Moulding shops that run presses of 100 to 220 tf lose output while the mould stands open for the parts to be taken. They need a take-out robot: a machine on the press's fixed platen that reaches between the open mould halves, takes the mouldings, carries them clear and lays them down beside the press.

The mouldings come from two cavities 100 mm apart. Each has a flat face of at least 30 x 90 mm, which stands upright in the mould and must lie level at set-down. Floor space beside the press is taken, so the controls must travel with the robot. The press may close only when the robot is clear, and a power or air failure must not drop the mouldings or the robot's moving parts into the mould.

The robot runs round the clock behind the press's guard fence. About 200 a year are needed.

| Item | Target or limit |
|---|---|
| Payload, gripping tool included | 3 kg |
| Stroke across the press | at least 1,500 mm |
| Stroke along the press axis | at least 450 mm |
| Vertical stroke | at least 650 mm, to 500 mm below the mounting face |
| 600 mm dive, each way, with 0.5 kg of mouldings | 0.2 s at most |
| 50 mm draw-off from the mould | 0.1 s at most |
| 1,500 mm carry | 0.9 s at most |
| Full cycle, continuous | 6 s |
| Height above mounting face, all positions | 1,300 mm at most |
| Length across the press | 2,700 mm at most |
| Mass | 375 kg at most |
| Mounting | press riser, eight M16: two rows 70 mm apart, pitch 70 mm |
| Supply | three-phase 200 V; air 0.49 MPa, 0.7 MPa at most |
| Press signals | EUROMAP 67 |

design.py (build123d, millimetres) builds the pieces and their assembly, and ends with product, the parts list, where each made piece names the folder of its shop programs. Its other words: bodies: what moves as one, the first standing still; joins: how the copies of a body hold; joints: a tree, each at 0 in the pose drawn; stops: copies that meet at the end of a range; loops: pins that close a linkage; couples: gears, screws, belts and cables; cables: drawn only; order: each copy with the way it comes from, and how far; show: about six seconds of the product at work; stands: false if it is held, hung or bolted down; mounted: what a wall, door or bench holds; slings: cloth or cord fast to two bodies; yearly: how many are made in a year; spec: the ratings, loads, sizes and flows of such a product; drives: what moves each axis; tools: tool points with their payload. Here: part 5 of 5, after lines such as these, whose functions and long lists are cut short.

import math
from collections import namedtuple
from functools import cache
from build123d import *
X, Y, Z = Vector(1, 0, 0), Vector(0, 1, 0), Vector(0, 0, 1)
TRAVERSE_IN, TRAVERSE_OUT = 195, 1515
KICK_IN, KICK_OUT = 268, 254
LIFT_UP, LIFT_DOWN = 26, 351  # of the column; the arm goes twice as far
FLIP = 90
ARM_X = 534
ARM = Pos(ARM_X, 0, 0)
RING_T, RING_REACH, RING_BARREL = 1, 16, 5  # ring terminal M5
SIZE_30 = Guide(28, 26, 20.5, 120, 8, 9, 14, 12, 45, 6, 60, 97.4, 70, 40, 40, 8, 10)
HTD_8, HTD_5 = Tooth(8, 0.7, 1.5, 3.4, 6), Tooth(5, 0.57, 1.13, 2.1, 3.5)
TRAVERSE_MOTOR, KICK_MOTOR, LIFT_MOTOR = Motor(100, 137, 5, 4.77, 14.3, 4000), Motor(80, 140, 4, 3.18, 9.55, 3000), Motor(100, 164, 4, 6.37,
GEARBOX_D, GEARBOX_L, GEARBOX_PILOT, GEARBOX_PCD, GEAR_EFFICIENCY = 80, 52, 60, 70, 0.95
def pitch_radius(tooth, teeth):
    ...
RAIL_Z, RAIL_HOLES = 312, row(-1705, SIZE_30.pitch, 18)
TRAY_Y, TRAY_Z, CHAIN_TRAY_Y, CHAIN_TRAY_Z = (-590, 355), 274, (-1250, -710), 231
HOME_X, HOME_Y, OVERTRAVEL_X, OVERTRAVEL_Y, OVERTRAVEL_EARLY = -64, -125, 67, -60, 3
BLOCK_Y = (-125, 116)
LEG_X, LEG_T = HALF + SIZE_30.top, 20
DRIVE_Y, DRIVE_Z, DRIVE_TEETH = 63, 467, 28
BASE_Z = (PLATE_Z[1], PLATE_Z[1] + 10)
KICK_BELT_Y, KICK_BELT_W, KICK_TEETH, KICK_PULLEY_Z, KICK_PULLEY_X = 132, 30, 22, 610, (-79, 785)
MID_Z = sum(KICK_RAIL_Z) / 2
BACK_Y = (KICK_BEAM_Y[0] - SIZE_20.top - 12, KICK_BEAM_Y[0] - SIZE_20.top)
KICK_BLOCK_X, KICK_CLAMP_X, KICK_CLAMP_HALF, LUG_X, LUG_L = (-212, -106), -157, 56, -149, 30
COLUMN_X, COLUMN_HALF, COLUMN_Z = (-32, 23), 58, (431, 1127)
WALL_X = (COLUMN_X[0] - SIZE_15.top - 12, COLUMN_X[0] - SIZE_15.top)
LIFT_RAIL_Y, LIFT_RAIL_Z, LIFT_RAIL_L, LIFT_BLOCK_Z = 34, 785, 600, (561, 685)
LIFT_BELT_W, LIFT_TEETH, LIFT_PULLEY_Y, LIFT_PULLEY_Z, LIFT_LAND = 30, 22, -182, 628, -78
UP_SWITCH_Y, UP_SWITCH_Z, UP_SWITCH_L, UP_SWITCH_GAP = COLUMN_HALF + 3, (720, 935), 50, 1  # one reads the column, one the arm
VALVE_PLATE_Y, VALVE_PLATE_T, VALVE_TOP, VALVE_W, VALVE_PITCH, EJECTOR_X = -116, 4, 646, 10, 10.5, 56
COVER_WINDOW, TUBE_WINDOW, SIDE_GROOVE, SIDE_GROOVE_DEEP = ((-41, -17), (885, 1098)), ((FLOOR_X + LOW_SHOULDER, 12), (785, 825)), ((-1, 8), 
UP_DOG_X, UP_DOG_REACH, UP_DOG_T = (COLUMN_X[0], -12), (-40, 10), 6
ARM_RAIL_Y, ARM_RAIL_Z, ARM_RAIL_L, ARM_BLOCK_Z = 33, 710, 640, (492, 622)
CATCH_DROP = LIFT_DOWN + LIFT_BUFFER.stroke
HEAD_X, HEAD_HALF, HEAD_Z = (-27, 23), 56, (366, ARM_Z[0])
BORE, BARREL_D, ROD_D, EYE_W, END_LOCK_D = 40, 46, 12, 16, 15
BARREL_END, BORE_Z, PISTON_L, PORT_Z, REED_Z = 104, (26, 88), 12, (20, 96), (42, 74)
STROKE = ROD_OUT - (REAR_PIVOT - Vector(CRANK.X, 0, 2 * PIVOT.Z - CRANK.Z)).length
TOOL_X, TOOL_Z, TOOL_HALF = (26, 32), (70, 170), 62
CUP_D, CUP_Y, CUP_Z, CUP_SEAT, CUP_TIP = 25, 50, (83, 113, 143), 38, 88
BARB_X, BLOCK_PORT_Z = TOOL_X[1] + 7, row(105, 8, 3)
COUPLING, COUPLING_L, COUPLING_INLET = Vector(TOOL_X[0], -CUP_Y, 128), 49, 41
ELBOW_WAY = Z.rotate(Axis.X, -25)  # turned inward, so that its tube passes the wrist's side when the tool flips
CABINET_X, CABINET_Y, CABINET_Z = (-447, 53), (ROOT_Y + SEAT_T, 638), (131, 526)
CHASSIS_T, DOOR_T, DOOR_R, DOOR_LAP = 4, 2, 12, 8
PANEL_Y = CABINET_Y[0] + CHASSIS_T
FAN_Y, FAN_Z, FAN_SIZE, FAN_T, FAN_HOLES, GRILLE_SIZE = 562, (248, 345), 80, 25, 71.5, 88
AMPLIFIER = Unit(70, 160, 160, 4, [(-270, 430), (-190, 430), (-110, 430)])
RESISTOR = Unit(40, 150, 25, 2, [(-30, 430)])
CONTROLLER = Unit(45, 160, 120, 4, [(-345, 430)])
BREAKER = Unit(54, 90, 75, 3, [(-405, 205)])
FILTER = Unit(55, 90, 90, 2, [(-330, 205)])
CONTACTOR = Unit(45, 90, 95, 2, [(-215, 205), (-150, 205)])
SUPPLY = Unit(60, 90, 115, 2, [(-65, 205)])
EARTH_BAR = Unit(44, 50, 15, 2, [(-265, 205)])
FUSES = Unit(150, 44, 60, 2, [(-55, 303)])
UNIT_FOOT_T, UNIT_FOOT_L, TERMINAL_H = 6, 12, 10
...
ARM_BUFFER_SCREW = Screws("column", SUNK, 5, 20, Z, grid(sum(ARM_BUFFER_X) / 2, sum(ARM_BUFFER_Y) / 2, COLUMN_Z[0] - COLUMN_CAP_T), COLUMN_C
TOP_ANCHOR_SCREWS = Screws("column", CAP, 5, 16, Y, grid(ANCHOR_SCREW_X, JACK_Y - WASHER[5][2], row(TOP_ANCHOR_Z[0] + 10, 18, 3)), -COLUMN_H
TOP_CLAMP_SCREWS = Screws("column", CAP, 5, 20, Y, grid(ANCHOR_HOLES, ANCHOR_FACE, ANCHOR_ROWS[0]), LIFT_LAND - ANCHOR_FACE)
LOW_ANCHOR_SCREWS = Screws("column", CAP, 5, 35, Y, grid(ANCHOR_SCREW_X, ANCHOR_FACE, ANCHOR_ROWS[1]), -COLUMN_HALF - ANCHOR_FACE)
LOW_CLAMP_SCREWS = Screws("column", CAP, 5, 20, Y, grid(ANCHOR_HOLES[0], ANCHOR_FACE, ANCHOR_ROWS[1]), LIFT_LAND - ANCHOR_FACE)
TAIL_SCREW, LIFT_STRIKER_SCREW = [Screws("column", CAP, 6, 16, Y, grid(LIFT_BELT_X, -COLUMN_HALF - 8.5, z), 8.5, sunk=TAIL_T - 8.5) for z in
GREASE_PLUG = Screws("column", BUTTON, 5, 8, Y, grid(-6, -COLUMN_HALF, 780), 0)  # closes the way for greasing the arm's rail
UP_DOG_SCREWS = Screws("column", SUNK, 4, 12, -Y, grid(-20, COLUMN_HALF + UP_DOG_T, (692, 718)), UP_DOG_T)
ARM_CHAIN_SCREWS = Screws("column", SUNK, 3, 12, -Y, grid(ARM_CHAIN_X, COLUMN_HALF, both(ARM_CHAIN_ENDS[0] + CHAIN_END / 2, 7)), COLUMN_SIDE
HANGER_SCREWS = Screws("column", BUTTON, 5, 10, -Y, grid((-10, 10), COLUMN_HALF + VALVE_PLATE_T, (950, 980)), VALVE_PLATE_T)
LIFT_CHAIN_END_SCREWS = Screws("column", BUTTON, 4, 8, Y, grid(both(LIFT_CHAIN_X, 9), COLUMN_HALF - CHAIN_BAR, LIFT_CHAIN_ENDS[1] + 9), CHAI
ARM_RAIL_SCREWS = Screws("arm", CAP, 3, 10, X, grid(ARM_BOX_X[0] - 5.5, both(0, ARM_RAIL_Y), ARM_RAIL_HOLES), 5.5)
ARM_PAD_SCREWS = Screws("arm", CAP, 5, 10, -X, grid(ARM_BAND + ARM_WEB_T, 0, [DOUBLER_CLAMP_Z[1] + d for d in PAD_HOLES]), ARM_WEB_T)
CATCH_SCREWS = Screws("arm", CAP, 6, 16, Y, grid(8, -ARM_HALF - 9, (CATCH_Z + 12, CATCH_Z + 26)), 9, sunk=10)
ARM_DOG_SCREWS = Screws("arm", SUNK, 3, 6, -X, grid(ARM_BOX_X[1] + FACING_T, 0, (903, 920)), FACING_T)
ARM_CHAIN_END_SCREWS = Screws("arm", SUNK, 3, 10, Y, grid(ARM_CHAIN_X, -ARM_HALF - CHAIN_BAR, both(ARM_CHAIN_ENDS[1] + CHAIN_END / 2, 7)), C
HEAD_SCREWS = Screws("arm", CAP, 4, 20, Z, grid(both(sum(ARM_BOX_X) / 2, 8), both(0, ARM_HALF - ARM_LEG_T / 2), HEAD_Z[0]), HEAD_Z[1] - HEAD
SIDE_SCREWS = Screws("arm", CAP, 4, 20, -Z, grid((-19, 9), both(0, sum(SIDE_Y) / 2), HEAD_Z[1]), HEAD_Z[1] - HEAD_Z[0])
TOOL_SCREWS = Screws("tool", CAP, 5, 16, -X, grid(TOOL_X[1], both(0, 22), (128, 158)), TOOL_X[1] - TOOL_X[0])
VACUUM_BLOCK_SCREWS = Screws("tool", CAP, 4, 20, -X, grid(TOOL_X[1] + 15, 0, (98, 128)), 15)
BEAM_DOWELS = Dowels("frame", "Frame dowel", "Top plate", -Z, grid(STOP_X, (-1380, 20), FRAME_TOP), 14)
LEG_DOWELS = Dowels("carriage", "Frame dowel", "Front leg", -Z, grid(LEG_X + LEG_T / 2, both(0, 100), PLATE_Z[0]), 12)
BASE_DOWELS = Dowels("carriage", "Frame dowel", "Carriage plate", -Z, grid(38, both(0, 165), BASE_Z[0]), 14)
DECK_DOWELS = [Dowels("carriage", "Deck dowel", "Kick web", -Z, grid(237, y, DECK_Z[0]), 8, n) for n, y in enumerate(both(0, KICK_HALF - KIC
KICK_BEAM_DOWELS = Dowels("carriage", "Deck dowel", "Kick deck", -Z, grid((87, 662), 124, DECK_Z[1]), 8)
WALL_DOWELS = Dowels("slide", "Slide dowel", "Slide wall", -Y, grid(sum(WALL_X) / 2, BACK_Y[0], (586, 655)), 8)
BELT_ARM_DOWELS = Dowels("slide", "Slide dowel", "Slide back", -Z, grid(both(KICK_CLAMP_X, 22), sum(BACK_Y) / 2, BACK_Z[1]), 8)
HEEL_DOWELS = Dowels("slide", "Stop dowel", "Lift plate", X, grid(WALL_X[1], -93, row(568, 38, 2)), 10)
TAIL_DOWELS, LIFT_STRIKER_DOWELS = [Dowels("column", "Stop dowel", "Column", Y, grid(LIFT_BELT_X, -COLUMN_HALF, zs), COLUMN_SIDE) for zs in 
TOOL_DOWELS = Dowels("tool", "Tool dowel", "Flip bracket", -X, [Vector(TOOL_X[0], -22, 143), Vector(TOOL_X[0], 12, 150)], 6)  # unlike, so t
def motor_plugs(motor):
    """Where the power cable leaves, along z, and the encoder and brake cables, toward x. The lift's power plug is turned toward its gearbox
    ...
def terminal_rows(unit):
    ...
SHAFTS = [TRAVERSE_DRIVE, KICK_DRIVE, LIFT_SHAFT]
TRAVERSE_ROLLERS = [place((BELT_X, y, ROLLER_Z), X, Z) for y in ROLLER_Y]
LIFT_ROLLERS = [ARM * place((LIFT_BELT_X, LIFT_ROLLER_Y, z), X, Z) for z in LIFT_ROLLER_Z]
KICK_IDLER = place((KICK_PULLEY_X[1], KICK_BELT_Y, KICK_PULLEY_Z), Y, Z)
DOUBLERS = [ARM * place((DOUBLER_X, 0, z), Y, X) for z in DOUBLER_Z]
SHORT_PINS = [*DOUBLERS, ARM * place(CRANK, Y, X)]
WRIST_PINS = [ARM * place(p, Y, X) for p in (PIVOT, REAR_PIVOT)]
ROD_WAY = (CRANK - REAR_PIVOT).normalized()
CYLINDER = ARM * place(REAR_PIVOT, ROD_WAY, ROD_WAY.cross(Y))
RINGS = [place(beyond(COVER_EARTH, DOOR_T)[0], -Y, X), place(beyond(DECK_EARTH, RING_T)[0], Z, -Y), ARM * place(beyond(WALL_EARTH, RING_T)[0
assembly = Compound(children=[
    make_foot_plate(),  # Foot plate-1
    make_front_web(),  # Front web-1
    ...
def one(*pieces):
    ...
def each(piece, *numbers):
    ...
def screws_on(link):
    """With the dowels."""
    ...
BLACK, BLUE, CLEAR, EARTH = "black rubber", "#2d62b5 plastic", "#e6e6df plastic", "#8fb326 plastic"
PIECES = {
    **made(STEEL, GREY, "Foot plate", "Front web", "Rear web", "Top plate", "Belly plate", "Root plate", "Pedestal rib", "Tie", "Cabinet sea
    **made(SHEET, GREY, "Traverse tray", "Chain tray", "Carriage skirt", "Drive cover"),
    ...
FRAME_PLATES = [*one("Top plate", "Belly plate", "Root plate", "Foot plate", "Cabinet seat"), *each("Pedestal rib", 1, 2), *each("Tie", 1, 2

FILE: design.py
BODIES = {
    "frame": [],
    "carriage": [
        *one("Front leg", "Rear leg", "Carriage plate", "Traverse striker", "Carriage skirt", "Grease manifold", "Home switch", "Overtravel switch", "Traverse bracket", "Traverse gearbox", "Traverse motor", "Traverse belt loop"),
        *one("Kick base", "Kick tip", "Kick rib", "Kick deck", "Deck hatch", "Drive cover", "Edge guard", "Kick beam", "Kick bracket", "Kick gearbox", "Kick motor", "Kick idler hub", "Kick axle", "Kick belt", "Kick tray", "Box shell", "Box lid", "Kick end cover", "Kick end lid"),
        *[copy for piece in ("Home switch nut", "Traverse axle", "Kick web", "Kick flange", "Kick rail", "Circlip 15", "Stop block", "Kick buffer") for copy in each(piece, 1, 2)],
        *[copy for piece in ("Traverse block", "Inner ring 6203", "Circlip 17", "Washer M6") for copy in each(piece, 1, 2, 3, 4)],
        *each("Lock nut", 3, 4), "Tension block-2", "Ring terminal-2", "IO board-2", *each("Standoff", 5, 6, 7, 8), *screws_on("carriage"),
    ],
    "slide": [
        *one("Slide back", "Slide wall", "Kick striker", "Belt arm", "Kick clamp", "Lift plate", "Lift cheek", "Hood bar", "Hood", "Lift gearbox", "Lift motor", "Lift belt loop"),
        *one("Valve plate", "Valve block", "Ejector", "Kick chain", "Lift chain", "Belt pad", "Belt grip", "Arm-up switch", "Arm-up switch nut"),
        *[copy for piece in ("Kick block", "Lift block") for copy in each(piece, 1, 2, 3, 4)], *[copy for piece in ("Inner ring 6203", "Circlip 17") for copy in each(piece, 5, 6, 7, 8)],
        *[copy for piece in ("Slide gusset", "Buffer", "Lift axle", "Lift spacer") for copy in each(piece, 1, 2)], "Ring terminal-3", *screws_on("slide"),
    ],
    "column": [
        *one("Column", "Column cover", "Column cap", "Column foot", "Arm buffer", "Lift striker", "Top anchor", "Top clamp", "Low anchor", "Low clamp", "Lift belt", "Arm-up dog", "Chain hanger", "Doubling belt", "Arm chain", "Set screw M5x12"),
        *[copy for piece in ("Lift rail", "Idler fork", "Doubling idler hub", "Short pin") for copy in each(piece, 1, 2)],
        *each("Arm block", 1, 2, 3, 4), *each("Washer M5", 1, 2, 3), *each("E-clip 6", 1, 2, 3, 4), "Arm-up switch-2", "Arm-up switch nut-2", *screws_on("column"),
    ],
    "arm": [
        *one("Arm", "Arm catch", "Arm dog", "Wrist head"), "Belt pad-2", "Belt grip-2", *each("E-clip 8", 1, 2, 3, 4), *screws_on("arm"),
        *[copy for piece in ("Arm facing", "Arm rail", "Wrist side", "Wrist pin", "Pin sleeve") for copy in each(piece, 1, 2)],
    ],
    "tool": [
        *one("Flip bracket", "Tool plate", "Vacuum block", "Air coupling"), *each("Bush", 1, 2), "Short pin-3", *each("E-clip 6", 5, 6),
        *[copy for piece in ("Cup stem", "Stem nut", "Suction cup") for copy in each(piece, *range(1, 7))], *screws_on("tool"),
    ],
    "cylinder": ["Flip cylinder-1", *each("Speed controller", 1, 2), *each("Reed switch", 1, 2)],
    "rod": ["Flip rod-1"],
    "kick idler": ["Kick idler-1"],
}
HUBS = {"Traverse": one("Traverse pulley", "Taper bush 1210"), "Kick": one("Drive pulley", "Taper bush 1008"), "Lift": ["Drive pulley-2", "Taper bush 1008-2"]}
ROLLERS = [(axis, n) for axis in ("Traverse", "Lift") for n in (1, 2)]
for n, (axis, hub) in enumerate(HUBS.items(), 1):
    BODIES[f"{axis.lower()} pulley"] = [*hub, f"{axis} shaft-1", f"Key-{n}"]
    BODIES[f"{axis.lower()} rotor"] = [f"{axis} rotor-1"]
for k, (axis, n) in enumerate(ROLLERS, 1):
    BODIES[f"{axis.lower()} roller {n}"] = [f"{axis} roller-{n}", *each("Outer ring 6203", 2 * k - 1, 2 * k)]
for n in (1, 2):
    BODIES[f"doubling idler {n}"] = [f"Doubling idler-{n}"]

JOINS = [
    *[[web, plate, "weld"] for web in one("Front web", "Rear web") for plate in FRAME_PLATES],  # MIG fillets
    *[[rib, "Foot plate-1", "weld"] for rib in each("Pedestal rib", 1, 2)],
    *[[f"Kick web-{n}", plate, "weld"] for n in (1, 2) for plate in ("Kick base-1", "Kick tip-1", f"Kick flange-{n}", "Kick rib-1")],
    ["Box lid-1", "Box shell-1", "weld"],  # TIG, ground flush
    ["Kick end lid-1", "Kick end cover-1", "weld"],
    *[[f"Arm facing-{n}", "Arm-1", "glue"] for n in (1, 2)],  # epoxy
    *[[ring, f"{axis} roller-{n}", "press"] for k, (axis, n) in enumerate(ROLLERS, 1) for ring in each("Outer ring 6203", 2 * k - 1, 2 * k)],
    *[[clip, f"{axis} axle-{n}", "snap"] for k, (axis, n) in enumerate(ROLLERS, 1) for clip in each("Circlip 17", 2 * k - 1, 2 * k)],
    *[[clip, "Kick axle-1", "snap"] for clip in each("Circlip 15", 1, 2)],
    *[[f"E-clip {d}-{n}", f"{pin} pin-{(n + 1) // 2}", "snap"] for pin, d, count in (("Short", 6, 6), ("Wrist", 8, 4)) for n in range(1, count + 1)],
    *[[name, p.host, "press"] for p in PINNED for name in p.names],
    *[[bush, "Flip bracket-1", "press"] for bush in each("Bush", 1, 2)],
    *[[bush, f"{axis} shaft-1", "clamp"] for axis, (_, bush) in HUBS.items()],
    *[["Lift belt-1", clamp, "clamp"] for clamp in one("Top clamp", "Low clamp")],  # screwed plates hold the belt's teeth in those of the anchors
    *[[f"Reed switch-{n}", "Flip cylinder-1", "clamp"] for n in (1, 2)],
    ["Edge guard-1", "Box shell-1", "clamp"],
    *[[f"Suction cup-{n}", f"Cup stem-{n}", "press"] for n in range(1, 7)],  # stretched over the stem's barb
]


def joint(name, kind, on, moves, at, axis, *span):
    return {"name": name, "type": kind, "on": on, "moves": moves, "at": list(at), "axis": list(axis), **({"range": list(span)} if span else {})}


def wheel(body, on, at):
    return joint(body, "hinge", on, body, at.position, at.z_axis.direction)


JOINTS = [
    joint("traverse", "slide", "frame", "carriage", (LEG_X, 0, RAIL_Z), -Y, -TRAVERSE_IN, TRAVERSE_OUT),
    joint("kick", "slide", "carriage", "slide", (ARM_X + KICK_CLAMP_X, BACK_Y[1], MID_Z), X, -KICK_IN, KICK_OUT),
    joint("lift", "slide", "slide", "column", (ARM_X + WALL_X[1], 0, sum(LIFT_BLOCK_Z) / 2), -Z, -LIFT_UP, LIFT_DOWN),
    joint("telescope", "slide", "column", "arm", (ARM_X, 0, sum(ARM_BLOCK_Z) / 2), -Z, -LIFT_UP, CATCH_DROP),
    joint("flip", "hinge", "arm", "tool", WRIST_PINS[0].position, Y, 0, FLIP),
    wheel("cylinder", "arm", WRIST_PINS[1]),
    joint("rod", "slide", "cylinder", "rod", (CYLINDER * Pos(0, 0, BARREL_END)).position, -ROD_WAY, -0.2, round(STROKE + 0.2, 1)),  # the piston meets its cushioned ends
    *[wheel(f"{axis} {part}", on, at) for axis, on, at in zip(("traverse", "kick", "lift"), ("carriage", "carriage", "slide"), SHAFTS) for part in ("pulley", "rotor")],
    wheel("kick idler", "carriage", KICK_IDLER),
    *[wheel(f"{body} {n}", on, at) for body, on, places in (("traverse roller", "carriage", TRAVERSE_ROLLERS), ("lift roller", "slide", LIFT_ROLLERS), ("doubling idler", "column", DOUBLERS)) for n, at in enumerate(places, 1)],
]

COUPLES = [
    {"follows": "traverse pulley", "drive": "traverse", "ratio": 360 / (DRIVE_TEETH * HTD_8.pitch), "between": one("Traverse pulley", "Belt anchor"), "belt": "Traverse belt loop-1"},
    {"follows": "kick pulley", "drive": "kick", "ratio": 360 / (KICK_TEETH * HTD_8.pitch), "between": one("Drive pulley", "Kick clamp"), "belt": "Kick belt-1"},
    {"follows": "kick idler", "drive": "kick", "ratio": 360 / (KICK_TEETH * HTD_8.pitch), "between": one("Kick idler", "Kick clamp"), "belt": "Kick belt-1"},
    {"follows": "lift pulley", "drive": "lift", "ratio": 360 / (LIFT_TEETH * HTD_8.pitch), "between": ["Drive pulley-2", "Top anchor-1"], "belt": "Lift belt loop-1"},
    *[{"follows": f"doubling idler {n}", "drive": "lift", "between": [f"Doubling idler-{n}", "Belt grip-1"], "belt": "Doubling belt-1"} for n in (1, 2)],
    {"follows": "telescope", "drive": "doubling idler 1", "between": ["Belt grip-2", "Doubling idler-1"], "belt": "Doubling belt-1"},
    *[{"follows": f"{axis.lower()} rotor", "drive": f"{axis.lower()} pulley", "ratio": motor.ratio, "between": one(f"{axis} rotor", f"{axis} shaft"), "unit": True} for axis, motor in (("Traverse", TRAVERSE_MOTOR), ("Kick", KICK_MOTOR), ("Lift", LIFT_MOTOR))],
    *[{"follows": f"{axis.lower()} roller {n}", "drive": axis.lower(), "between": [f"{axis} roller-{n}", f"{axis} belt-1"], "friction": True} for axis in ("Traverse", "Lift") for n in (1, 2)],
]


def servo(axis, motor, teeth):
    force = lambda torque: round(torque * motor.ratio * GEAR_EFFICIENCY / pitch_radius(HTD_8, teeth) * 1000, -1)
    return {"joint": axis.lower(), "by": one(f"{axis} motor", f"{axis} rotor"), "rated": force(motor.torque), "peak": force(motor.peak), "speed": round(motor.rpm / 60 / motor.ratio * teeth * HTD_8.pitch, -1), "brake": motor is LIFT_MOTOR}


# ---- Order of assembly


def put(way, travel, *copies):
    return {"put": list(copies), "from": list(way), "travel": travel}


def tighten(*patterns):
    return [put(-p.way, p.length + p.sunk + 2, *p.names) for p in patterns]


def steer(moves, *copies):
    """Several straight moves, given from the place outward."""
    return {"put": list(copies), "path": [list(move) for move in moves]}


def threaded(*copies):
    return [{"put": [copy], "in_place": "threaded"} for copy in copies]


def group(name, first, *steps):
    return {"group": name, "steps": [{"put": first}, *steps]}


def pair(axis, travel, piece, n):
    """Two copies from opposite sides."""
    return [put(s * axis, travel, f"{piece}-{2 * n - 1 + k}") for k, s in enumerate(SIDES)]


def pin_in(*patterns):
    return [put(-p.way, p.pressed + 4, *p.names) for p in patterns]


def roller_group(k, *more):
    (axis, n), rings = ROLLERS[k - 1], lambda ring: each("Outer ring 6203", ring) + each("Inner ring 6203", ring)
    return group(f"{axis} roller {n}", [f"{axis} roller-{n}"], put(X, 15, *rings(2 * k - 1)), put(-X, 15, *rings(2 * k)), *more)


def drive_steps(axis, n, way, key_way, gearbox_screws):
    return [put(-way, 70, *one(f"{axis} gearbox", f"{axis} shaft", f"{axis} motor", f"{axis} rotor")), *tighten(gearbox_screws), put(key_way, 8, f"Key-{n}"), put(way, 42, *HUBS[axis])]


def e_clips(size, n):
    return put(-X, 14, *each(f"E-clip {size}", 2 * n - 1, 2 * n))


ORDER = [
    {"put": ["Foot plate-1"]},
    put(Z, 30, "Rear web-1"), put(X, 140, *each("Pedestal rib", 1, 2), *each("Tie", 1, 2)), put(X, 140, "Belly plate-1", "Root plate-1"), put(Z, 30, "Top plate-1"), put(X, 30, "Front web-1"), put(Y, 30, "Cabinet seat-1"),
    *tighten(BOND_SCREW), *pin_in(BEAM_DOWELS), put(Z, 30, "Traverse beam-1"), *tighten(BEAM_SCREWS, CHANNEL_SCREWS),
    *pair(X, 30, "Traverse rail", 1), *tighten(*RAIL_SCREWS), put(Y, 600, "Traverse block-1", "Traverse block-3"), put(Y, 330, "Traverse block-2", "Traverse block-4"),
    *[group(f"traverse stop {n}", [f"Traverse stop-{n}"], put(s * Y, 40, f"Traverse buffer-{n}")) for n, s in enumerate(SIDES, 1)],
    put(Z, 50, "@traverse stop 1"), put(Z, 50, "@traverse stop 2"), *tighten(STOP_SCREWS),
    *pair(-Y, 20, "End cover", 1), *tighten(*END_COVER_SCREWS), put(Z, 10, "Home dog-1", *each("Overtravel dog", 1, 2)), *tighten(DOG_SCREWS, *OVERTRAVEL_SCREWS),
    put(Z, 20, *one("Belt anchor", "Root anchor", "Tension block")), *tighten(TENSION_BLOCK_SCREWS[0]),
    put(X, 30, "Front leg-1"), put(-X, 30, "Rear leg-1"), *tighten(*LEG_SCREWS), *pin_in(LEG_DOWELS),
    put(-Z, 40, "Traverse tray-1"), put(-X, 30, "Chain tray-1"), steer((X * -90, Z * 150), *TRAY_SCREWS.names, *CHAIN_TRAY_SCREWS.names),
    *[roller_group(n, put(X, 120, f"Traverse axle-{n}"), *pair(X, 35, "Circlip 17", n)) for n in (1, 2)],
    group(
        "carriage top", ["Carriage plate-1"], put(-Z, 60, "@Traverse roller 1"), put(-Z, 60, "@Traverse roller 2"), put(-Z, 25, *one("Grease manifold", "Traverse striker")), *tighten(AXLE_SCREWS, MANIFOLD_SCREWS, STRIKER_SCREWS),
        *pin_in(BASE_DOWELS), put(Z, 80, *one("Home switch", "Overtravel switch")), put(-Z, 35, *each("Home switch nut", 1, 2)),
    ),
    put(Z, 80, "@carriage top"), *tighten(*PLATE_SCREWS), put(X, 45, "Carriage skirt-1"), *tighten(*SKIRT_SCREWS),
    group("kick frame", ["Kick base-1"], put(Z, 20, "Kick rib-1"), put(Z, 110, *each("Kick web", 1, 2)), put(-Z, 20, *each("Kick flange", 1, 2)), put(-Z, 20, "Kick tip-1")),
    put(Z, 30, "@kick frame"), *tighten(BASE_SCREWS, *EYE_PLUGS),
    group("traverse drive", ["Traverse bracket-1"], *drive_steps("Traverse", 1, X, -Y, TRAVERSE_GEARBOX_SCREWS)),
    put(Z, 120, "@traverse drive"), *tighten(TRAVERSE_BRACKET_SCREWS),
    *threaded("Traverse belt-1", "Traverse belt loop-1"), put(Z, 15, *one("Root clamp", "Belt clamp")), *tighten(CLAMP_SCREWS[1], TENSION_SCREWS[0], CLAMP_SCREWS[0]),
    *pin_in(*DECK_DOWELS), put(Z, 20, "Kick deck-1"), *tighten(DECK_SCREWS), *pin_in(KICK_BEAM_DOWELS), put(Z, 20, "Kick beam-1"), *tighten(KICK_BEAM_SCREWS),
    put(-Y, 25, *each("Kick rail", 1, 2)), *tighten(KICK_RAIL_SCREWS), put(X, 480, "Kick block-1", "Kick block-3"), put(X, 380, "Kick block-2", "Kick block-4"),
    *[group(f"kick stop {n}", [f"Stop block-{n}"], put(s * X, 40, f"Kick buffer-{n}")) for n, s in enumerate(SIDES, 1)],
    put(-Y, 30, "@kick stop 1"), put(-Y, 30, "@kick stop 2"), *tighten(KICK_STOP_SCREWS),
    put(Z, 70, *one("Kick idler", "Kick idler hub")), put(-Y, 80, "Kick axle-1"), *pair(Y, 8, "Circlip 15", 1),
    group("kick drive", ["Kick bracket-1"], *drive_steps("Kick", 2, Y, Z, KICK_GEARBOX_SCREWS)),
    put(Z, 120, "@kick drive"), put(Z, 10, "Tension block-2"), *tighten(TENSION_BLOCK_SCREWS[1]),
    put(Z, 20, "Kick tray-1"), *tighten(KICK_TRAY_SCREWS), *threaded("Traverse chain-1", "Kick chain-1"),
    steer((Z * 50, X * -150), *CHAIN_FIXED_SCREWS.names), *tighten(CHAIN_MOVING_SCREWS, KICK_CHAIN_SCREWS), put(-Z, 12, *each("Lock nut", 1, 2, 3, 4)),
    group(
        "arm", ["Arm-1"], put(X, 10, *each("Arm facing", 1, 2), "Arm dog-1"), put(-X, 15, *each("Arm rail", 1, 2)), put(-Y, 15, "Arm catch-1"), *tighten(ARM_RAIL_SCREWS, ARM_DOG_SCREWS, CATCH_SCREWS),
        put(Z, 580, "Arm block-1", "Arm block-3"), put(Z, 450, "Arm block-2", "Arm block-4"), *threaded("Arm chain-1"), *tighten(ARM_CHAIN_END_SCREWS),
    ),
    *[group(f"idler {n}", [f"Idler fork-{n}"], put(-X, 40, f"Doubling idler-{n}", f"Doubling idler hub-{n}"), put(Y, 50, f"Short pin-{n}"), e_clips(6, n)) for n in (1, 2)],
    group("column foot", ["Column foot-1"], put(Z, 10, "Arm buffer-1"), *tighten(ARM_BUFFER_SCREW)),
    group(
        "slide", ["Slide wall-1"], put(-X, 20, *each("Slide gusset", 1, 2)), *tighten(GUSSET_WALL_SCREWS), *pin_in(WALL_DOWELS), put(Y, 20, "Slide back-1"), *tighten(WALL_SCREWS, GUSSET_BACK_SCREWS), *pin_in(BELT_ARM_DOWELS),
        group("lift plate", ["Lift plate-1"], *pin_in(HEEL_DOWELS), *pair(-Z, 55, "Buffer", 1), put(X, 10, *each("Lift axle", 1, 2)), *tighten(AXLE_WALL_SCREWS)), put(X, 20, "@lift plate"), *tighten(HEEL_SCREWS),
    ),
    group(
        "lift unit", ["Column-1"], put(-X, 20, *each("Lift rail", 1, 2)), *tighten(LIFT_RAIL_SCREWS), put(Z, 560, "Lift block-1", "Lift block-3"), put(Z, 440, "Lift block-2", "Lift block-4"),
        put(-X, 50, "@idler 1"), put(-X, 50, "@idler 2"), *threaded("Doubling belt-1"),  # the column is still open, and the belt slack, while its two clamps are made up
        steer((X * 2.5, Z * 80), "Belt grip-1"), put(-X, 15, "Belt pad-1"), steer((X * -2.5, Z * -80), "Belt grip-2"), put(X, 50, "Belt pad-2"), *tighten(*GRIP_SCREWS),
        put(X, 70, "@arm"), *tighten(ARM_BLOCK_SCREWS, ARM_CHAIN_SCREWS), put(X, 45, *ARM_PAD_SCREWS.names),
        put(X, 10, "Column cover-1"), *tighten(COVER_SCREWS), put(-Z, 100, "@column foot"), put(Z, 20, "Column cap-1"), *tighten(*COLUMN_CAP_SCREWS, *FORK_SCREWS), put(Z, 15, "Set screw M5x12-1"),
        *pin_in(TAIL_DOWELS, LIFT_STRIKER_DOWELS), put(-Y, 30, *one("Lift striker", "Top anchor", "Low anchor")), put(-Y, 10, *each("Washer M5", 1, 2, 3)), *tighten(LIFT_STRIKER_SCREW, TAIL_SCREW, GREASE_PLUG, JACK_SCREWS[0], TOP_ANCHOR_SCREWS),
        put(Y, 10, *one("Arm-up dog", "Chain hanger")), *tighten(UP_DOG_SCREWS, HANGER_SCREWS),
        put(-X, 90, "@slide"), *tighten(LIFT_BLOCK_SCREWS, SLIDE_PAD_SCREWS), *threaded("Lift belt-1"), put(-Y, 15, "Low clamp-1"), *tighten(LOW_ANCHOR_SCREWS, LOW_CLAMP_SCREWS),
        *pair(-X, 60, "Arm-up switch", 1), *pair(-X, 60, "Arm-up switch nut", 1),
    ),
    steer((Y * -12, Z * 300), "@lift unit"), steer((Y * -22, X * -220, Z * 200), *BACK_SCREWS[0].names, *BACK_SCREWS[1].names), put(-X, 130, "Kick striker-1"), *tighten(LUG_SCREWS),
    put(Z, 30, "Kick clamp-1"), *threaded("Kick belt-1"), put(Z, 40, "Belt arm-1"), *tighten(BELT_ARM_SCREWS, KICK_CLAMP_SCREWS),
    *tighten(TENSION_SCREWS[1]), put(Z, 10, *each("Washer M6", 1, 2, 3, 4)), *tighten(KICK_BRACKET_SCREWS),
    put(X, 30, *each("Lift spacer", 1, 2)), *tighten(SPACER_WALL_SCREWS), *drive_steps("Lift", 3, X, -Y, LIFT_GEARBOX_SCREWS),
    roller_group(3), roller_group(4), put(X, 70, *each("Circlip 17", 6, 8)), put(X, 70, "@Lift roller 1"), put(X, 70, "@Lift roller 2"), put(X, 30, *each("Circlip 17", 5, 7)),
    *threaded("Lift belt loop-1"), steer((X * 100, Y * 70, Z * 250), "Lift cheek-1"), *tighten(AXLE_CHEEK_SCREWS, SPACER_CHEEK_SCREWS, KICK_CHAIN_END_SCREWS),
    put(-Y, 15, *one("Top clamp", "Hood bar")), *tighten(TOP_CLAMP_SCREWS, JACK_SCREWS[1], *BAR_SCREWS),
    group("cylinder", one("Flip cylinder", "Flip rod"), put(ROD_WAY, 170, "Reed switch-1"), put(ROD_WAY, 140, "Reed switch-2"), put(ROD_WAY.cross(Y), 10, *each("Speed controller", 1, 2))),
    group("wrist head", ["Wrist head-1"], put(-Z, 20, *each("Wrist side", 1, 2)), *tighten(SIDE_SCREWS)),
    put(-Z, 20, "@wrist head"), *tighten(HEAD_SCREWS),
    put(X, 80, "@cylinder"), put(X, 50, *each("Pin sleeve", 1, 2)), put(-Y, 125, "Wrist pin-2"), e_clips(8, 2),
    group("flip bracket", ["Flip bracket-1"], *pair(Y, 12, "Bush", 1), *pin_in(TOOL_DOWELS)),
    put(X, 70, "@flip bracket"), put(-Y, 125, "Wrist pin-1"), e_clips(8, 1), put(-Y, 50, "Short pin-3"), e_clips(6, 3),
    put(X, 15, "Tool plate-1"), *tighten(TOOL_SCREWS), put(X, 15, "Vacuum block-1"), *tighten(VACUUM_BLOCK_SCREWS), put(X, 15, *each("Cup stem", *range(1, 7))),
    put(-X, 8, *each("Stem nut", *range(1, 7))), put(-X, 20, "Air coupling-1"), put(X, 10, *each("Suction cup", *range(1, 7))),
    put(X, 120, "Valve plate-1"), *tighten(VALVE_PLATE_SCREWS), put(Y, 40, "Valve block-1"), put(-Y, 20, "Ejector-1"), *tighten(VALVE_SCREWS, EJECTOR_SCREWS),
    *threaded("Lift chain-1"), *tighten(LIFT_CHAIN_END_SCREWS, LIFT_CHAIN_SCREWS),
    put(Y, 20, "Cabinet chassis-1"), *tighten(CABINET_SCREWS), put(Y, 10, "Grommet-1"),
    put(-X, 30, *each("Fan", 1, 2)), put(X, 15, *each("Grille", 1, 2)), *tighten(FAN_SCREWS),
    put(Y, 10, *each("Standoff", 1, 2, 3, 4)), put(Y, 10, "IO board-1"), put(Z, 10, *each("Standoff", 5, 6, 7, 8)), put(Z, 10, "IO board-2"), *tighten(*BOARD_SCREWS),
    put(Y, 40, *each("Servo amplifier", 1, 2, 3), *each("Contactor", 1, 2), *one("Braking resistor", "Motion controller", "Breaker", "Fuse block", "Line filter", "Power supply", "Earth bar")), *tighten(UNIT_SCREWS),
    put(-X, 70, *each("Socket", 1, 2), *one("Gland", "Main switch")), steer((X * 40, Y * 150), *each("Socket nut", 1, 2), "Gland nut-1"), put(-Y, 20, *one("Filter regulator", "Dump valve")), *tighten(ISOLATOR_SCREWS, REGULATOR_SCREWS, DUMP_SCREWS),
    put(Z, 10, "Ring terminal-2"), put(-X, 10, "Ring terminal-3"), *tighten(DECK_EARTH, WALL_EARTH),
    group("cabinet cover", ["Cabinet cover-1"], *tighten(COVER_EARTH), put(-Y, 14, "Ring terminal-1"), put(-Y, 12, "Lock nut-5")), put(Y, 250, "@cabinet cover"), *tighten(DOOR_SCREWS),
    put(-Y, 30, "Deck hatch-1"), put(-X, 10, "Drive cover-1"), *tighten(HATCH_SCREWS, DRIVE_COVER_SCREWS),
    put(-Y, 130, "Hood-1"), *tighten(HOOD_FACE_SCREWS, HOOD_SIDE_SCREW),
    group("end cover", ["Kick end cover-1"], put(Z, 10, "Kick end lid-1")), put(Z, 120, "@end cover"), *tighten(CAP_SCREWS),
    group("box", ["Box shell-1"], put(Z, 240, "Box lid-1"), put(-Z, 35, "Edge guard-1")), put(Z, 240, "@box"), *tighten(*BOX_SCREWS),
]

# ---- Cables and tubes
# Mains: three-phase 200 V 30 A, 6 mm2, from the gland through the lockable main switch, breaker, line filter and two contactors in series to the fuse block.
# From there 2.5 mm2 to each amplifier (35 A peak), fused 10, 10 and 16 A; the power supply is fed from the filter through the block's 4 A fuses.
# 24 V 10 A from the power supply for controller, I/O boards, contactor coils, brake, valves, switches and fans; air at 0.49 MPa from the regulator, through the dump valve.
# Amplifier 1: traverse motor and encoder, through the traverse chain. Amplifier 2: kick motor and encoder, likewise. Amplifier 3: lift motor, encoder and
# brake, through the traverse and kick chains; it has the braking resistor, which the other two share over the DC link.
# Motor cables 4 x 1.5 mm2, screened, with earth; the brake has its own cable, 2 x 0.75 mm2, from amplifier 3's brake output. Every chain bends its lines at 6.5 diameters or more, motor cables at 7.5.
# The earth bar, screwed to the chassis, takes the mains' earth and leads to filter, supply and amplifiers, and to a screw each on cover, deck and slide.
# Board 1, in the cabinet: fans and the resistor's thermal switch. Board 2, in the white box: flip (two coils), vacuum and blow-off valves; home, wrist and vacuum switches. No safety signal passes a board.
# The controller's safety relay unit takes, each by a cable of its own: the pendant's stop button and the guard, in two channels from the sockets; the overtravel switch;
# the contactors' mirror contacts, in its reset loop; and the two arm-up switches, one reading the column and one the arm, which together close the press's "mould area free" contacts (EUROMAP 67).
# On a stop the amplifiers brake at peak torque (0.2 s), then the relay drops their safe torque off, both contactors, the lift's brake and the dump valve. Without mains the amplifiers
# short the windings (dynamic brake) and the shock absorbers take what is left; without air the end locks hold the wrist and the ejector's check valve holds the vacuum.
# The vacuum valve feeds the ejector; the blow-off valve lets air into the cups' line, on their side of the check valve, to release the mouldings.
# The robot works behind the press's interlocked guard fence, which keeps hands from its belts and axes; the fence and the cable ties are left out


def cable(d, finish, *way):
    """A cable through corners, each on the link named before it, with bends of three diameters or, given as (corner, radius), wider."""
    corners, body = [], None
    for item in way:
        if isinstance(item, str):
            body = item
        else:
            point, radius = item if len(tuple(item)) == 2 else (item, 3 * d)
            corners.append((body, (ORIGIN[body] * Pos(Vector(point))).position, radius))
    runs = [b[1] - a[1] for a, b in zip(corners, corners[1:])]
    through = [(*corners[0][:2], runs[0])]
    for k, ((body, p, radius), before, after) in enumerate(zip(corners[1:], runs, runs[1:])):
        room = min(before.length / (2 if k else 1), after.length / (2 if k < len(runs) - 2 else 1))
        reach = min(radius * math.tan(math.radians(before.get_angle(after)) / 2), room)
        through += [(body, p - before.normalized() * reach, before), (body, p + after.normalized() * reach, after)]
    through.append((*corners[-1][:2], runs[-1]))
    apart = [a for a, b in zip(through, through[1:]) if (a[1] - b[1]).length > 0.5] + through[-1:]
    return {"d": d, "finish": finish, "through": [[body, [round(v, 1) for v in p], [round(v, 3) for v in run.normalized()]] for body, p, run in apart]}


def terminal(unit, n, k, x=0):
    return Vector(unit.places[n][0] + x, PANEL_Y + unit.depth + TERMINAL_H, unit.places[n][1] + terminal_rows(unit)[k])


def plug(board, name):
    return (BOARDS[board] * Pos(*BOARD_PLUGS[name], BOARD_T + PLUG_H)).position


def jumper(d, a, b, front=0, finish=BLACK):
    front = max(front, a.Y + 3 * d + 2, b.Y + 3 * d + 2)
    return cable(d, finish, "frame", a, (a.X, front, a.Z), (b.X, front, b.Z), b)


def from_cabinet(start, x, layer=0):
    """Out through the back wall, along the tray and round the traverse chain, in the lane at x; thin leads lie in a second layer."""
    return ["frame", start, (start.X, LOOM_Y, start.Z), (x, LOOM_Y, LOOM_Z - layer), *round_traverse_chain(x, layer)]


def round_traverse_chain(x, layer=0):
    low, high = TRAVERSE_CHAIN_Z[0] - layer, TRAVERSE_CHAIN_Z[1] + layer
    r = (high - low) / 2
    return [(x, TRAY_Y[0], LOOM_Z - layer), (x, CHAIN_TRAY_Y[1] - 10, low), ((x, TRAVERSE_CHAIN_BEND - r, low), r), ((x, TRAVERSE_CHAIN_BEND - r, high), r), "carriage", (x, WELL_Y - 1.5 * layer, high)]


def round_kick_chain(x, out, y, layer=0):
    """From the well at x, out of the white box at out, along the tray and round the kick chain, in the lane at y and that far outside its middle."""
    low, high = KICK_CHAIN_Z[0] - layer, KICK_CHAIN_Z[1] + layer
    r = (high - low) / 2
    return [(x, WELL_Y - 1.5 * layer, low + 8), (-110, out, low), (20, out, low), (160, y, low), ((KICK_CHAIN_BEND + r, y, low), r), ((KICK_CHAIN_BEND + r, y, high), r), "slide"]


def round_lift_chain(x, start=VALVE_TOP - 2):
    (near, far), r = LIFT_CHAIN_Y, (LIFT_CHAIN_Y[1] - LIFT_CHAIN_Y[0]) / 2
    return ["slide", (x, near, start), ((x, near, LIFT_CHAIN_BEND + r), r), ((x, far, LIFT_CHAIN_BEND + r), r), "column"]


def down_the_arm(lane, z, outside, inside, turn, x, y):
    """From the lift chain's lane, at z, to the column's far side; down it at outside, in at its window, round the arm chain at inside, into the arm at turn, and out of the wrist's head at x, y."""
    (far, near), side, r = ARM_CHAIN_Y, COLUMN_HALF + 3.5, (ARM_CHAIN_Y[0] - ARM_CHAIN_Y[1]) / 2
    bend, entry = math.hypot(inside - outside, side - far) / 2, min(inside, x)
    low = TUBE_WINDOW[1][1] - 10 - bend
    to_window = [(lane, LIFT_CHAIN_Y[1], z), (36, side, z), (outside, side, z), ((outside, side, low), bend), ((inside, far, low), bend)]
    into_arm = [(inside, near, turn + 22), (entry, near, turn), (entry, y, turn - 32), (x, y, HEAD_Z[1] + 20), (x, y, HEAD_Z[0] - 12)]
    return [*round_lift_chain(lane), *to_window, ((inside, far, ARM_CHAIN_BEND + r), r), ((inside, near, ARM_CHAIN_BEND + r), r), "arm", *into_arm]

def on_cylinder(*point):
    return (ARM.inverse() * CYLINDER * Pos(point)).position


def motor_plug(drive, motor, k):
    return (drive * Pos(motor_plugs(motor)[k])).position


TRAVERSE_POWER, TRAVERSE_ENCODER, KICK_POWER, KICK_ENCODER, LIFT_POWER, LIFT_ENCODER = [motor_plug(drive, motor, k) for drive, motor in ((TRAVERSE_DRIVE, TRAVERSE_MOTOR), (KICK_DRIVE, KICK_MOTOR), (LIFT_DRIVE, LIFT_MOTOR)) for k in (0, 1)]
LIFT_BRAKE, TOP_LANE, THIN_LANE = motor_plug(LIFT_DRIVE, LIFT_MOTOR, 2), KICK_CHAIN_Z[1], KICK_CHAIN_Z[1] + LAYER
AIR_Y, ISOLATOR_BACK, VALVE_BACK = CABINET_Y[0] - AIR_PORT, CABINET_X[0] + ISOLATOR_DEEP, VALVE_PLATE_Y + VALVE_PLATE_T
EARTH_IN, REED_Y, VACUUM_IN = terminal(EARTH_BAR, 0, 0, -9), BARREL_D / 2 + 4, COUPLING - X * COUPLING_INLET + ELBOW_WAY * 12
COVER_RING, DECK_RING, WALL_RING = [(at * Pos(RING_REACH, 0, RING_BARREL / 2 + 0.2)).position for at in (*RINGS[:2], ARM.inverse() * RINGS[2])]
CABLES = [
    cable(14, BLACK, "frame", (CABINET_X[0] - 22, SOCKET_Y, GLAND_Z), (CABINET_X[0] + 14, SOCKET_Y, GLAND_Z)),
    cable(11, BLACK, "frame", (CABINET_X[0] + 14, SOCKET_Y, GLAND_Z), (ISOLATOR_BACK + 36, SOCKET_Y, GLAND_Z), (ISOLATOR_BACK + 36, SOCKET_Y, ISOLATOR_Z + 8), (ISOLATOR_BACK, SOCKET_Y, ISOLATOR_Z + 8)),
    cable(11, BLACK, "frame", *[(BREAKER.places[0][0], SOCKET_Y - ISOLATOR_BODY / 2 - d, ISOLATOR_Z - 16) for d in (0, 12)], terminal(BREAKER, 0, 2) + Y * 12, terminal(BREAKER, 0, 2)),
    jumper(11, terminal(BREAKER, 0, 0), terminal(FILTER, 0, 0)),
    jumper(11, terminal(FILTER, 0, 1), terminal(CONTACTOR, 0, 1)),
    jumper(11, terminal(CONTACTOR, 0, 0, -2), terminal(CONTACTOR, 1, 0, 2)),
    jumper(11, terminal(CONTACTOR, 1, 1), terminal(FUSES, 0, 0, -30)),
    jumper(11, terminal(FILTER, 0, 1, -13), terminal(FUSES, 0, 0, 20), SOCKET_Y + 10),
    *[jumper(9, terminal(FUSES, 0, 1, 20 * n - 55), terminal(AMPLIFIER, n, 3)) for n in range(3)],
    jumper(6, terminal(FUSES, 0, 1, 40), terminal(SUPPLY, 0, 0)),
    jumper(6, terminal(AMPLIFIER, 2, 2, 20), terminal(RESISTOR, 0, 1)),
    *[jumper(6, terminal(AMPLIFIER, n, 1, 20), terminal(AMPLIFIER, n + 1, 1, -20)) for n in (0, 1)],
    cable(5, EARTH, "frame", (CABINET_X[0] + 14, SOCKET_Y, GLAND_Z), (-400, SOCKET_Y + 14, EARTH_IN.Z), (EARTH_IN.X, SOCKET_Y + 14, EARTH_IN.Z), EARTH_IN),
    *[jumper(4, terminal(EARTH_BAR, 0, k, x), end, front, EARTH) for k, x, end, front in ((1, -9, terminal(FILTER, 0, 1, 13), 0), (1, 0, terminal(AMPLIFIER, 0, 0, -20), 0), (1, 9, terminal(SUPPLY, 0, 0, 14), SOCKET_Y))],
    *[jumper(4, terminal(AMPLIFIER, n, 0, 20), terminal(AMPLIFIER, n + 1, 0, -20), 0, EARTH) for n in (0, 1)],
    cable(4, EARTH, "frame", EARTH_IN + X * 18, (EARTH_IN.X + 18, 600, EARTH_IN.Z), COVER_RING + X * 100, COVER_RING),
    cable(4, EARTH, *from_cabinet(terminal(EARTH_BAR, 0, 0), -153), (-153, WELL_Y, 560), DECK_RING - Y * 26, DECK_RING),
    cable(4, EARTH, "carriage", DECK_RING, DECK_RING - Y * 50, *round_kick_chain(0, -123, -207, LAYER)[1:], (-50, -207, THIN_LANE), (WALL_RING.X, -185, WALL_RING.Z + 2), WALL_RING - Y * 40, WALL_RING),
    jumper(5, terminal(SUPPLY, 0, 1), terminal(CONTROLLER, 0, 0, 8), LOOM_Y - 26),
    jumper(5, terminal(CONTROLLER, 0, 2, 8), terminal(AMPLIFIER, 0, 2, -16)),
    *[jumper(5, terminal(AMPLIFIER, n, 2), terminal(AMPLIFIER, n + 1, 2, -16)) for n in (0, 1)],
    jumper(5, terminal(CONTROLLER, 0, 3), plug(0, "bus")),
    jumper(3, plug(0, "inputs"), terminal(RESISTOR, 0, 0), LOOM_Y - 20),
    *[jumper(3, terminal(CONTROLLER, 0, 0, x), terminal(CONTACTOR, n, 1, 11), LOOM_Y - 20) for n, x in enumerate((-2, 2))],
    *[jumper(3, terminal(CONTROLLER, 0, 2, x), terminal(CONTACTOR, n, 1, -11), LOOM_Y - 14) for n, x in enumerate((-8, 0))],
    *[cable(3, BLACK, "frame", plug(0, "outputs") + Z * dz, (plug(0, "outputs").X, LOOM_Y + 10, plug(0, "outputs").Z + dz), (0, LOOM_Y + 10, z), (0, FAN_Y + 37, z + 20), (CABINET_X[1] - CHASSIS_T - FAN_T, FAN_Y + 37, z + 20)) for dz, z in zip((4, 12), FAN_Z)],
    *[cable(7, BLACK, "frame", (CABINET_X[0] + 12, SOCKET_Y, z), (-385, SOCKET_Y + 30, z), (CONTROLLER.places[0][0] - 8, SOCKET_Y + 30, terminal(CONTROLLER, 0, k).Z), terminal(CONTROLLER, 0, k, -8)) for k, z in enumerate(SOCKET_Z)],
    cable(10, BLACK, *from_cabinet(terminal(AMPLIFIER, 0, 0), -223), (-230, TRAVERSE_POWER.Y, DRIVE_Z), TRAVERSE_POWER),
    cable(6, BLACK, *from_cabinet(terminal(AMPLIFIER, 0, 1), -159), (TRAVERSE_ENCODER.X, WELL_Y + 10, TRAVERSE_ENCODER.Z), TRAVERSE_ENCODER - Y * 20, TRAVERSE_ENCODER),
    cable(10, BLACK, *from_cabinet(terminal(AMPLIFIER, 1, 0), -212), (-212, WELL_Y, KICK_POWER.Z - 40), (-150, -125, KICK_POWER.Z), (KICK_POWER.X, -125, KICK_POWER.Z), KICK_POWER),
    cable(6, BLACK, *from_cabinet(terminal(AMPLIFIER, 1, 1), -166), (-166, WELL_Y, KICK_ENCODER.Z + 19), KICK_ENCODER + Z * 19, KICK_ENCODER),
    cable(10, BLACK, *from_cabinet(terminal(AMPLIFIER, 2, 0), -201), *round_kick_chain(-201, -114, -197), (-95, -197, TOP_LANE), LIFT_POWER + X * 20, LIFT_POWER),
    cable(6, BLACK, *from_cabinet(terminal(AMPLIFIER, 2, 1), -173), *round_kick_chain(-173, -123, -206), (-200, -206, TOP_LANE), (LIFT_ENCODER.X, LIFT_ENCODER.Y, TOP_LANE), LIFT_ENCODER),
    cable(5, BLACK, *from_cabinet(terminal(AMPLIFIER, 2, 0, 11), -201, LAYER), *round_kick_chain(-201, -109, -182, LAYER), (-40, -182, THIN_LANE), (-100, LIFT_BRAKE.Y, THIN_LANE), (LIFT_BRAKE.X, LIFT_BRAKE.Y, THIN_LANE), LIFT_BRAKE),
    cable(7, BLACK, *from_cabinet(terminal(CONTROLLER, 0, 1, 8), -182), (-182, WELL_Y, 600), plug(1, "bus") + Z * 45, plug(1, "bus")),
    cable(4, BLACK, *from_cabinet(terminal(CONTROLLER, 0, 1), -175, LAYER), (-175, -74, 445), (OVERTRAVEL_X, -74, 445), (OVERTRAVEL_X, OVERTRAVEL_Y, 436), (OVERTRAVEL_X, OVERTRAVEL_Y, BASE_Z[1] - 1)),
    cable(4, BLACK, *from_cabinet(terminal(CONTROLLER, 0, 3, -10), -193, LAYER), *round_kick_chain(-193, -116, -201, LAYER), (-64, -201, THIN_LANE), (-64, -122, 730), (-100, -98, 730), (-100, UP_SWITCH_Y, UP_SWITCH_Z[0]), (UP_DOG_X[0] - UP_SWITCH_GAP - UP_SWITCH_L, UP_SWITCH_Y, UP_SWITCH_Z[0])),
    cable(
        4, BLACK, *from_cabinet(terminal(CONTROLLER, 0, 3, 10), -185, LAYER), *round_kick_chain(-185, -102, -177, LAYER), (-22, -177, THIN_LANE), (-22, -112, 740), (43, -112, 740), (43, -68, 740), (43, -68, 628), (106, -68, 628),
        *round_lift_chain(106, 628), (106, LIFT_CHAIN_Y[1], UP_SWITCH_Z[1]), (106, 0, UP_SWITCH_Z[1]), (COLUMN_X[1] + UP_SWITCH_L, 0, UP_SWITCH_Z[1]),
    ),
    cable(3, BLACK, *from_cabinet(terminal(CONTROLLER, 0, 2, 13), -224, -7)[:4], (-224, 385, LOOM_Z + 7), (-240, 350, 352), (DUMP_X, 330, 352), (DUMP_X, 330, REGULATOR_Z + 16)),
    cable(10, BLUE, "frame", (REGULATOR_X + 42, AIR_Y, REGULATOR_Z), (DUMP_X - DUMP_HALF, AIR_Y, REGULATOR_Z)),
    cable(8, BLUE, "frame", (DUMP_X + DUMP_HALF, AIR_Y, REGULATOR_Z), (-191, AIR_Y, REGULATOR_Z), (-191, 270, LOOM_Z), *round_traverse_chain(-191), *round_kick_chain(-191, -103, -186), (-42, -186, TOP_LANE), (-42, -104, 730), (48, -104, 730), (48, -102, 612), (70, -102, 612)),
    cable(7, BLACK, "carriage", plug(1, "outputs"), plug(1, "outputs") + Z * 30, (-150, WELL_Y + 40, 590), *round_kick_chain(-150, -94, -177)[1:], (-30, -177, TOP_LANE), (-30, -113, 728), (49, -113, 728), (49, -92, 632), (70, -92, 632)),
    cable(4, BLACK, "carriage", (HOME_X, HOME_Y, BASE_Z[1] - 1), (HOME_X, HOME_Y, 455), (-150, -70, 455), (-150, -40, 585), plug(1, "inputs") + Z * 30, plug(1, "inputs")),
    cable(5, BLACK, "carriage", plug(1, "inputs") + X * 10, plug(1, "inputs") + (10, 0, 50), (-140, -70, 600), *round_kick_chain(0, -94, -173, LAYER)[1:], (-12, -173, THIN_LANE), (-12, -121, 724), (60, -121, 724), (60, -109, 680), (60, -109, VALVE_TOP)),
    *[cable(4, CLEAR, "carriage", (x, -164, z), (s * 108, -164, z), (s * 108, end + turn, z), (s * 108, end + turn, RAIL_Z), (s * 108, end, RAIL_Z)) for s, x in zip(SIDES, (95, -15)) for z, end, turn in ((368, BLOCK_Y[0] + SIZE_30.block_l / 2, 26), (377, BLOCK_Y[1] - SIZE_30.block_l / 2, -26))],
    cable(3, BLACK, "slide", (EJECTOR_X, -125, 646), (EJECTOR_X, -125, 664), (80, -133, 664), (80, -133, 638), (80, VALVE_BACK, 638)),
    *[cable(4, BLUE, "slide", (EJECTOR_X + 8, -126, z), (86, -126, z), (86, VALVE_BACK, z)) for z in (610, 624)],
    *[cable(4, CLEAR, *down_the_arm(*lanes, 980, x, -10), corner, "cylinder", on_cylinder(BARREL_D / 2 + 9, 38, port), on_cylinder(BARREL_D / 2 + 9, 20, port)) for lanes, x, corner, port in zip(((98, 912, -10, 2.3), (93, 917, -14, 6.5)), (7, 12), ((25, -38, 352), (26, -28, 340)), PORT_Z)],
    cable(6, CLEAR, *down_the_arm(80, 930, -24, 16.8, 962, 12.5, -18), (13, -39, 330), (-18, -39, 300), (-18, -39, 240), "tool", (VACUUM_IN.X, -39, 172), VACUUM_IN + ELBOW_WAY * 14, VACUUM_IN),
    cable(6, CLEAR, "tool", COUPLING + X * 14, COUPLING + X * 46, (COUPLING.X + 46, 0, CUP_Z[1]), (COUPLING.X + 28, 0, CUP_Z[1])),
    cable(5, BLACK, *down_the_arm(87, 923, -18.5, 11.2, 962, 6.5, -18), (2, -32, 338), "cylinder", on_cylinder(0, REED_Y, REED_Z[0] - 20), on_cylinder(0, REED_Y, REED_Z[0] - 11)),
    cable(3, BLACK, "cylinder", on_cylinder(0, REED_Y, REED_Z[0] + 11), on_cylinder(0, REED_Y, REED_Z[1] - 11)),
    *[cable(4, CLEAR, "tool", (BARB_X, s * 18, port), (BARB_X, s * 24.5, port), (TOOL_X[1] + 12, s * 30.5, z), (TOOL_X[1] + 12, s * (CUP_Y - 13), z)) for s in SIDES for port, z in zip(BLOCK_PORT_Z, CUP_Z)],
]

product = {
    "name": "Super-high-speed take-out robot",
    "yearly": 200,
    "pieces": PIECES,
    "bodies": BODIES,
    "joins": JOINS,
    "joints": JOINTS,
    "stops": [
        {"joint": "traverse", "at": TRAVERSE_OUT, "between": ["Traverse striker-1", "Traverse buffer-1"]},
        {"joint": "traverse", "at": -TRAVERSE_IN, "between": ["Traverse striker-1", "Traverse buffer-2"]},
        {"joint": "kick", "at": -KICK_IN, "between": ["Kick striker-1", "Kick buffer-1"]},
        {"joint": "kick", "at": KICK_OUT, "between": ["Kick striker-1", "Kick buffer-2"]},
        {"joint": "lift", "at": -LIFT_UP, "between": ["Low anchor-1", "Buffer-1"]},
        {"joint": "lift", "at": LIFT_DOWN, "between": ["Lift striker-1", "Buffer-2"]},
        {"joint": "telescope", "at": CATCH_DROP, "between": ["Arm catch-1", "Arm buffer-1"]},
    ],
    "loops": [{"between": ["rod", "tool"], "at": list(SHORT_PINS[2].position), "axis": list(Y)}],
    "couples": COUPLES,
    "slings": [["Traverse chain-1", "frame", "carriage"], ["Kick chain-1", "carriage", "slide"], ["Lift chain-1", "slide", "column"], ["Arm chain-1", "column", "arm"]],
    "drives": [
        servo("Traverse", TRAVERSE_MOTOR, DRIVE_TEETH),
        servo("Kick", KICK_MOTOR, KICK_TEETH),
        servo("Lift", LIFT_MOTOR, LIFT_TEETH),
        {"joint": "flip", "by": one("Flip cylinder", "Flip rod"), "rated": 12, "peak": 17, "speed": 225},  # at 0.49 and 0.7 MPa, on the rod's side, at the crank's worst angle; at each end the lock adds 21 N m
    ],
    # The payload counts the tool. The cups hold 250 N, and 125 N sideways; with a margin of two the controller allows 3 kg a lift of 11 m/s2, 1 kg 50, and a shot of 0.5 kg the drive's full 100
    "tools": [{"on": "Tool plate-1", "at": [ARM_X + CUP_TIP, 0, CUP_Z[1]], "payload_kg": 3}],
    "cables": CABLES,
    "order": ORDER,
    "show": [
        {"move": {"lift": 320}, "seconds": 0.6},
        {"move": {"kick": 90}, "seconds": 0.3},
        {"move": {"kick": -60}, "seconds": 0.3},
        {"move": {"lift": 0}, "seconds": 0.7},
        {"move": {"traverse": 1300, "flip": FLIP, "kick": -180}, "seconds": 1.4},
        {"move": {"lift": 280}, "seconds": 0.6},
        {"move": {"lift": 0}, "seconds": 0.6},
        {"move": {"traverse": 0, "flip": 0, "kick": 0}, "seconds": 1.4},
    ],
    "spec": {"grams": 335000, "volts": 200},
    "stands": False,
    "mounted": ["Foot plate-1"],
}
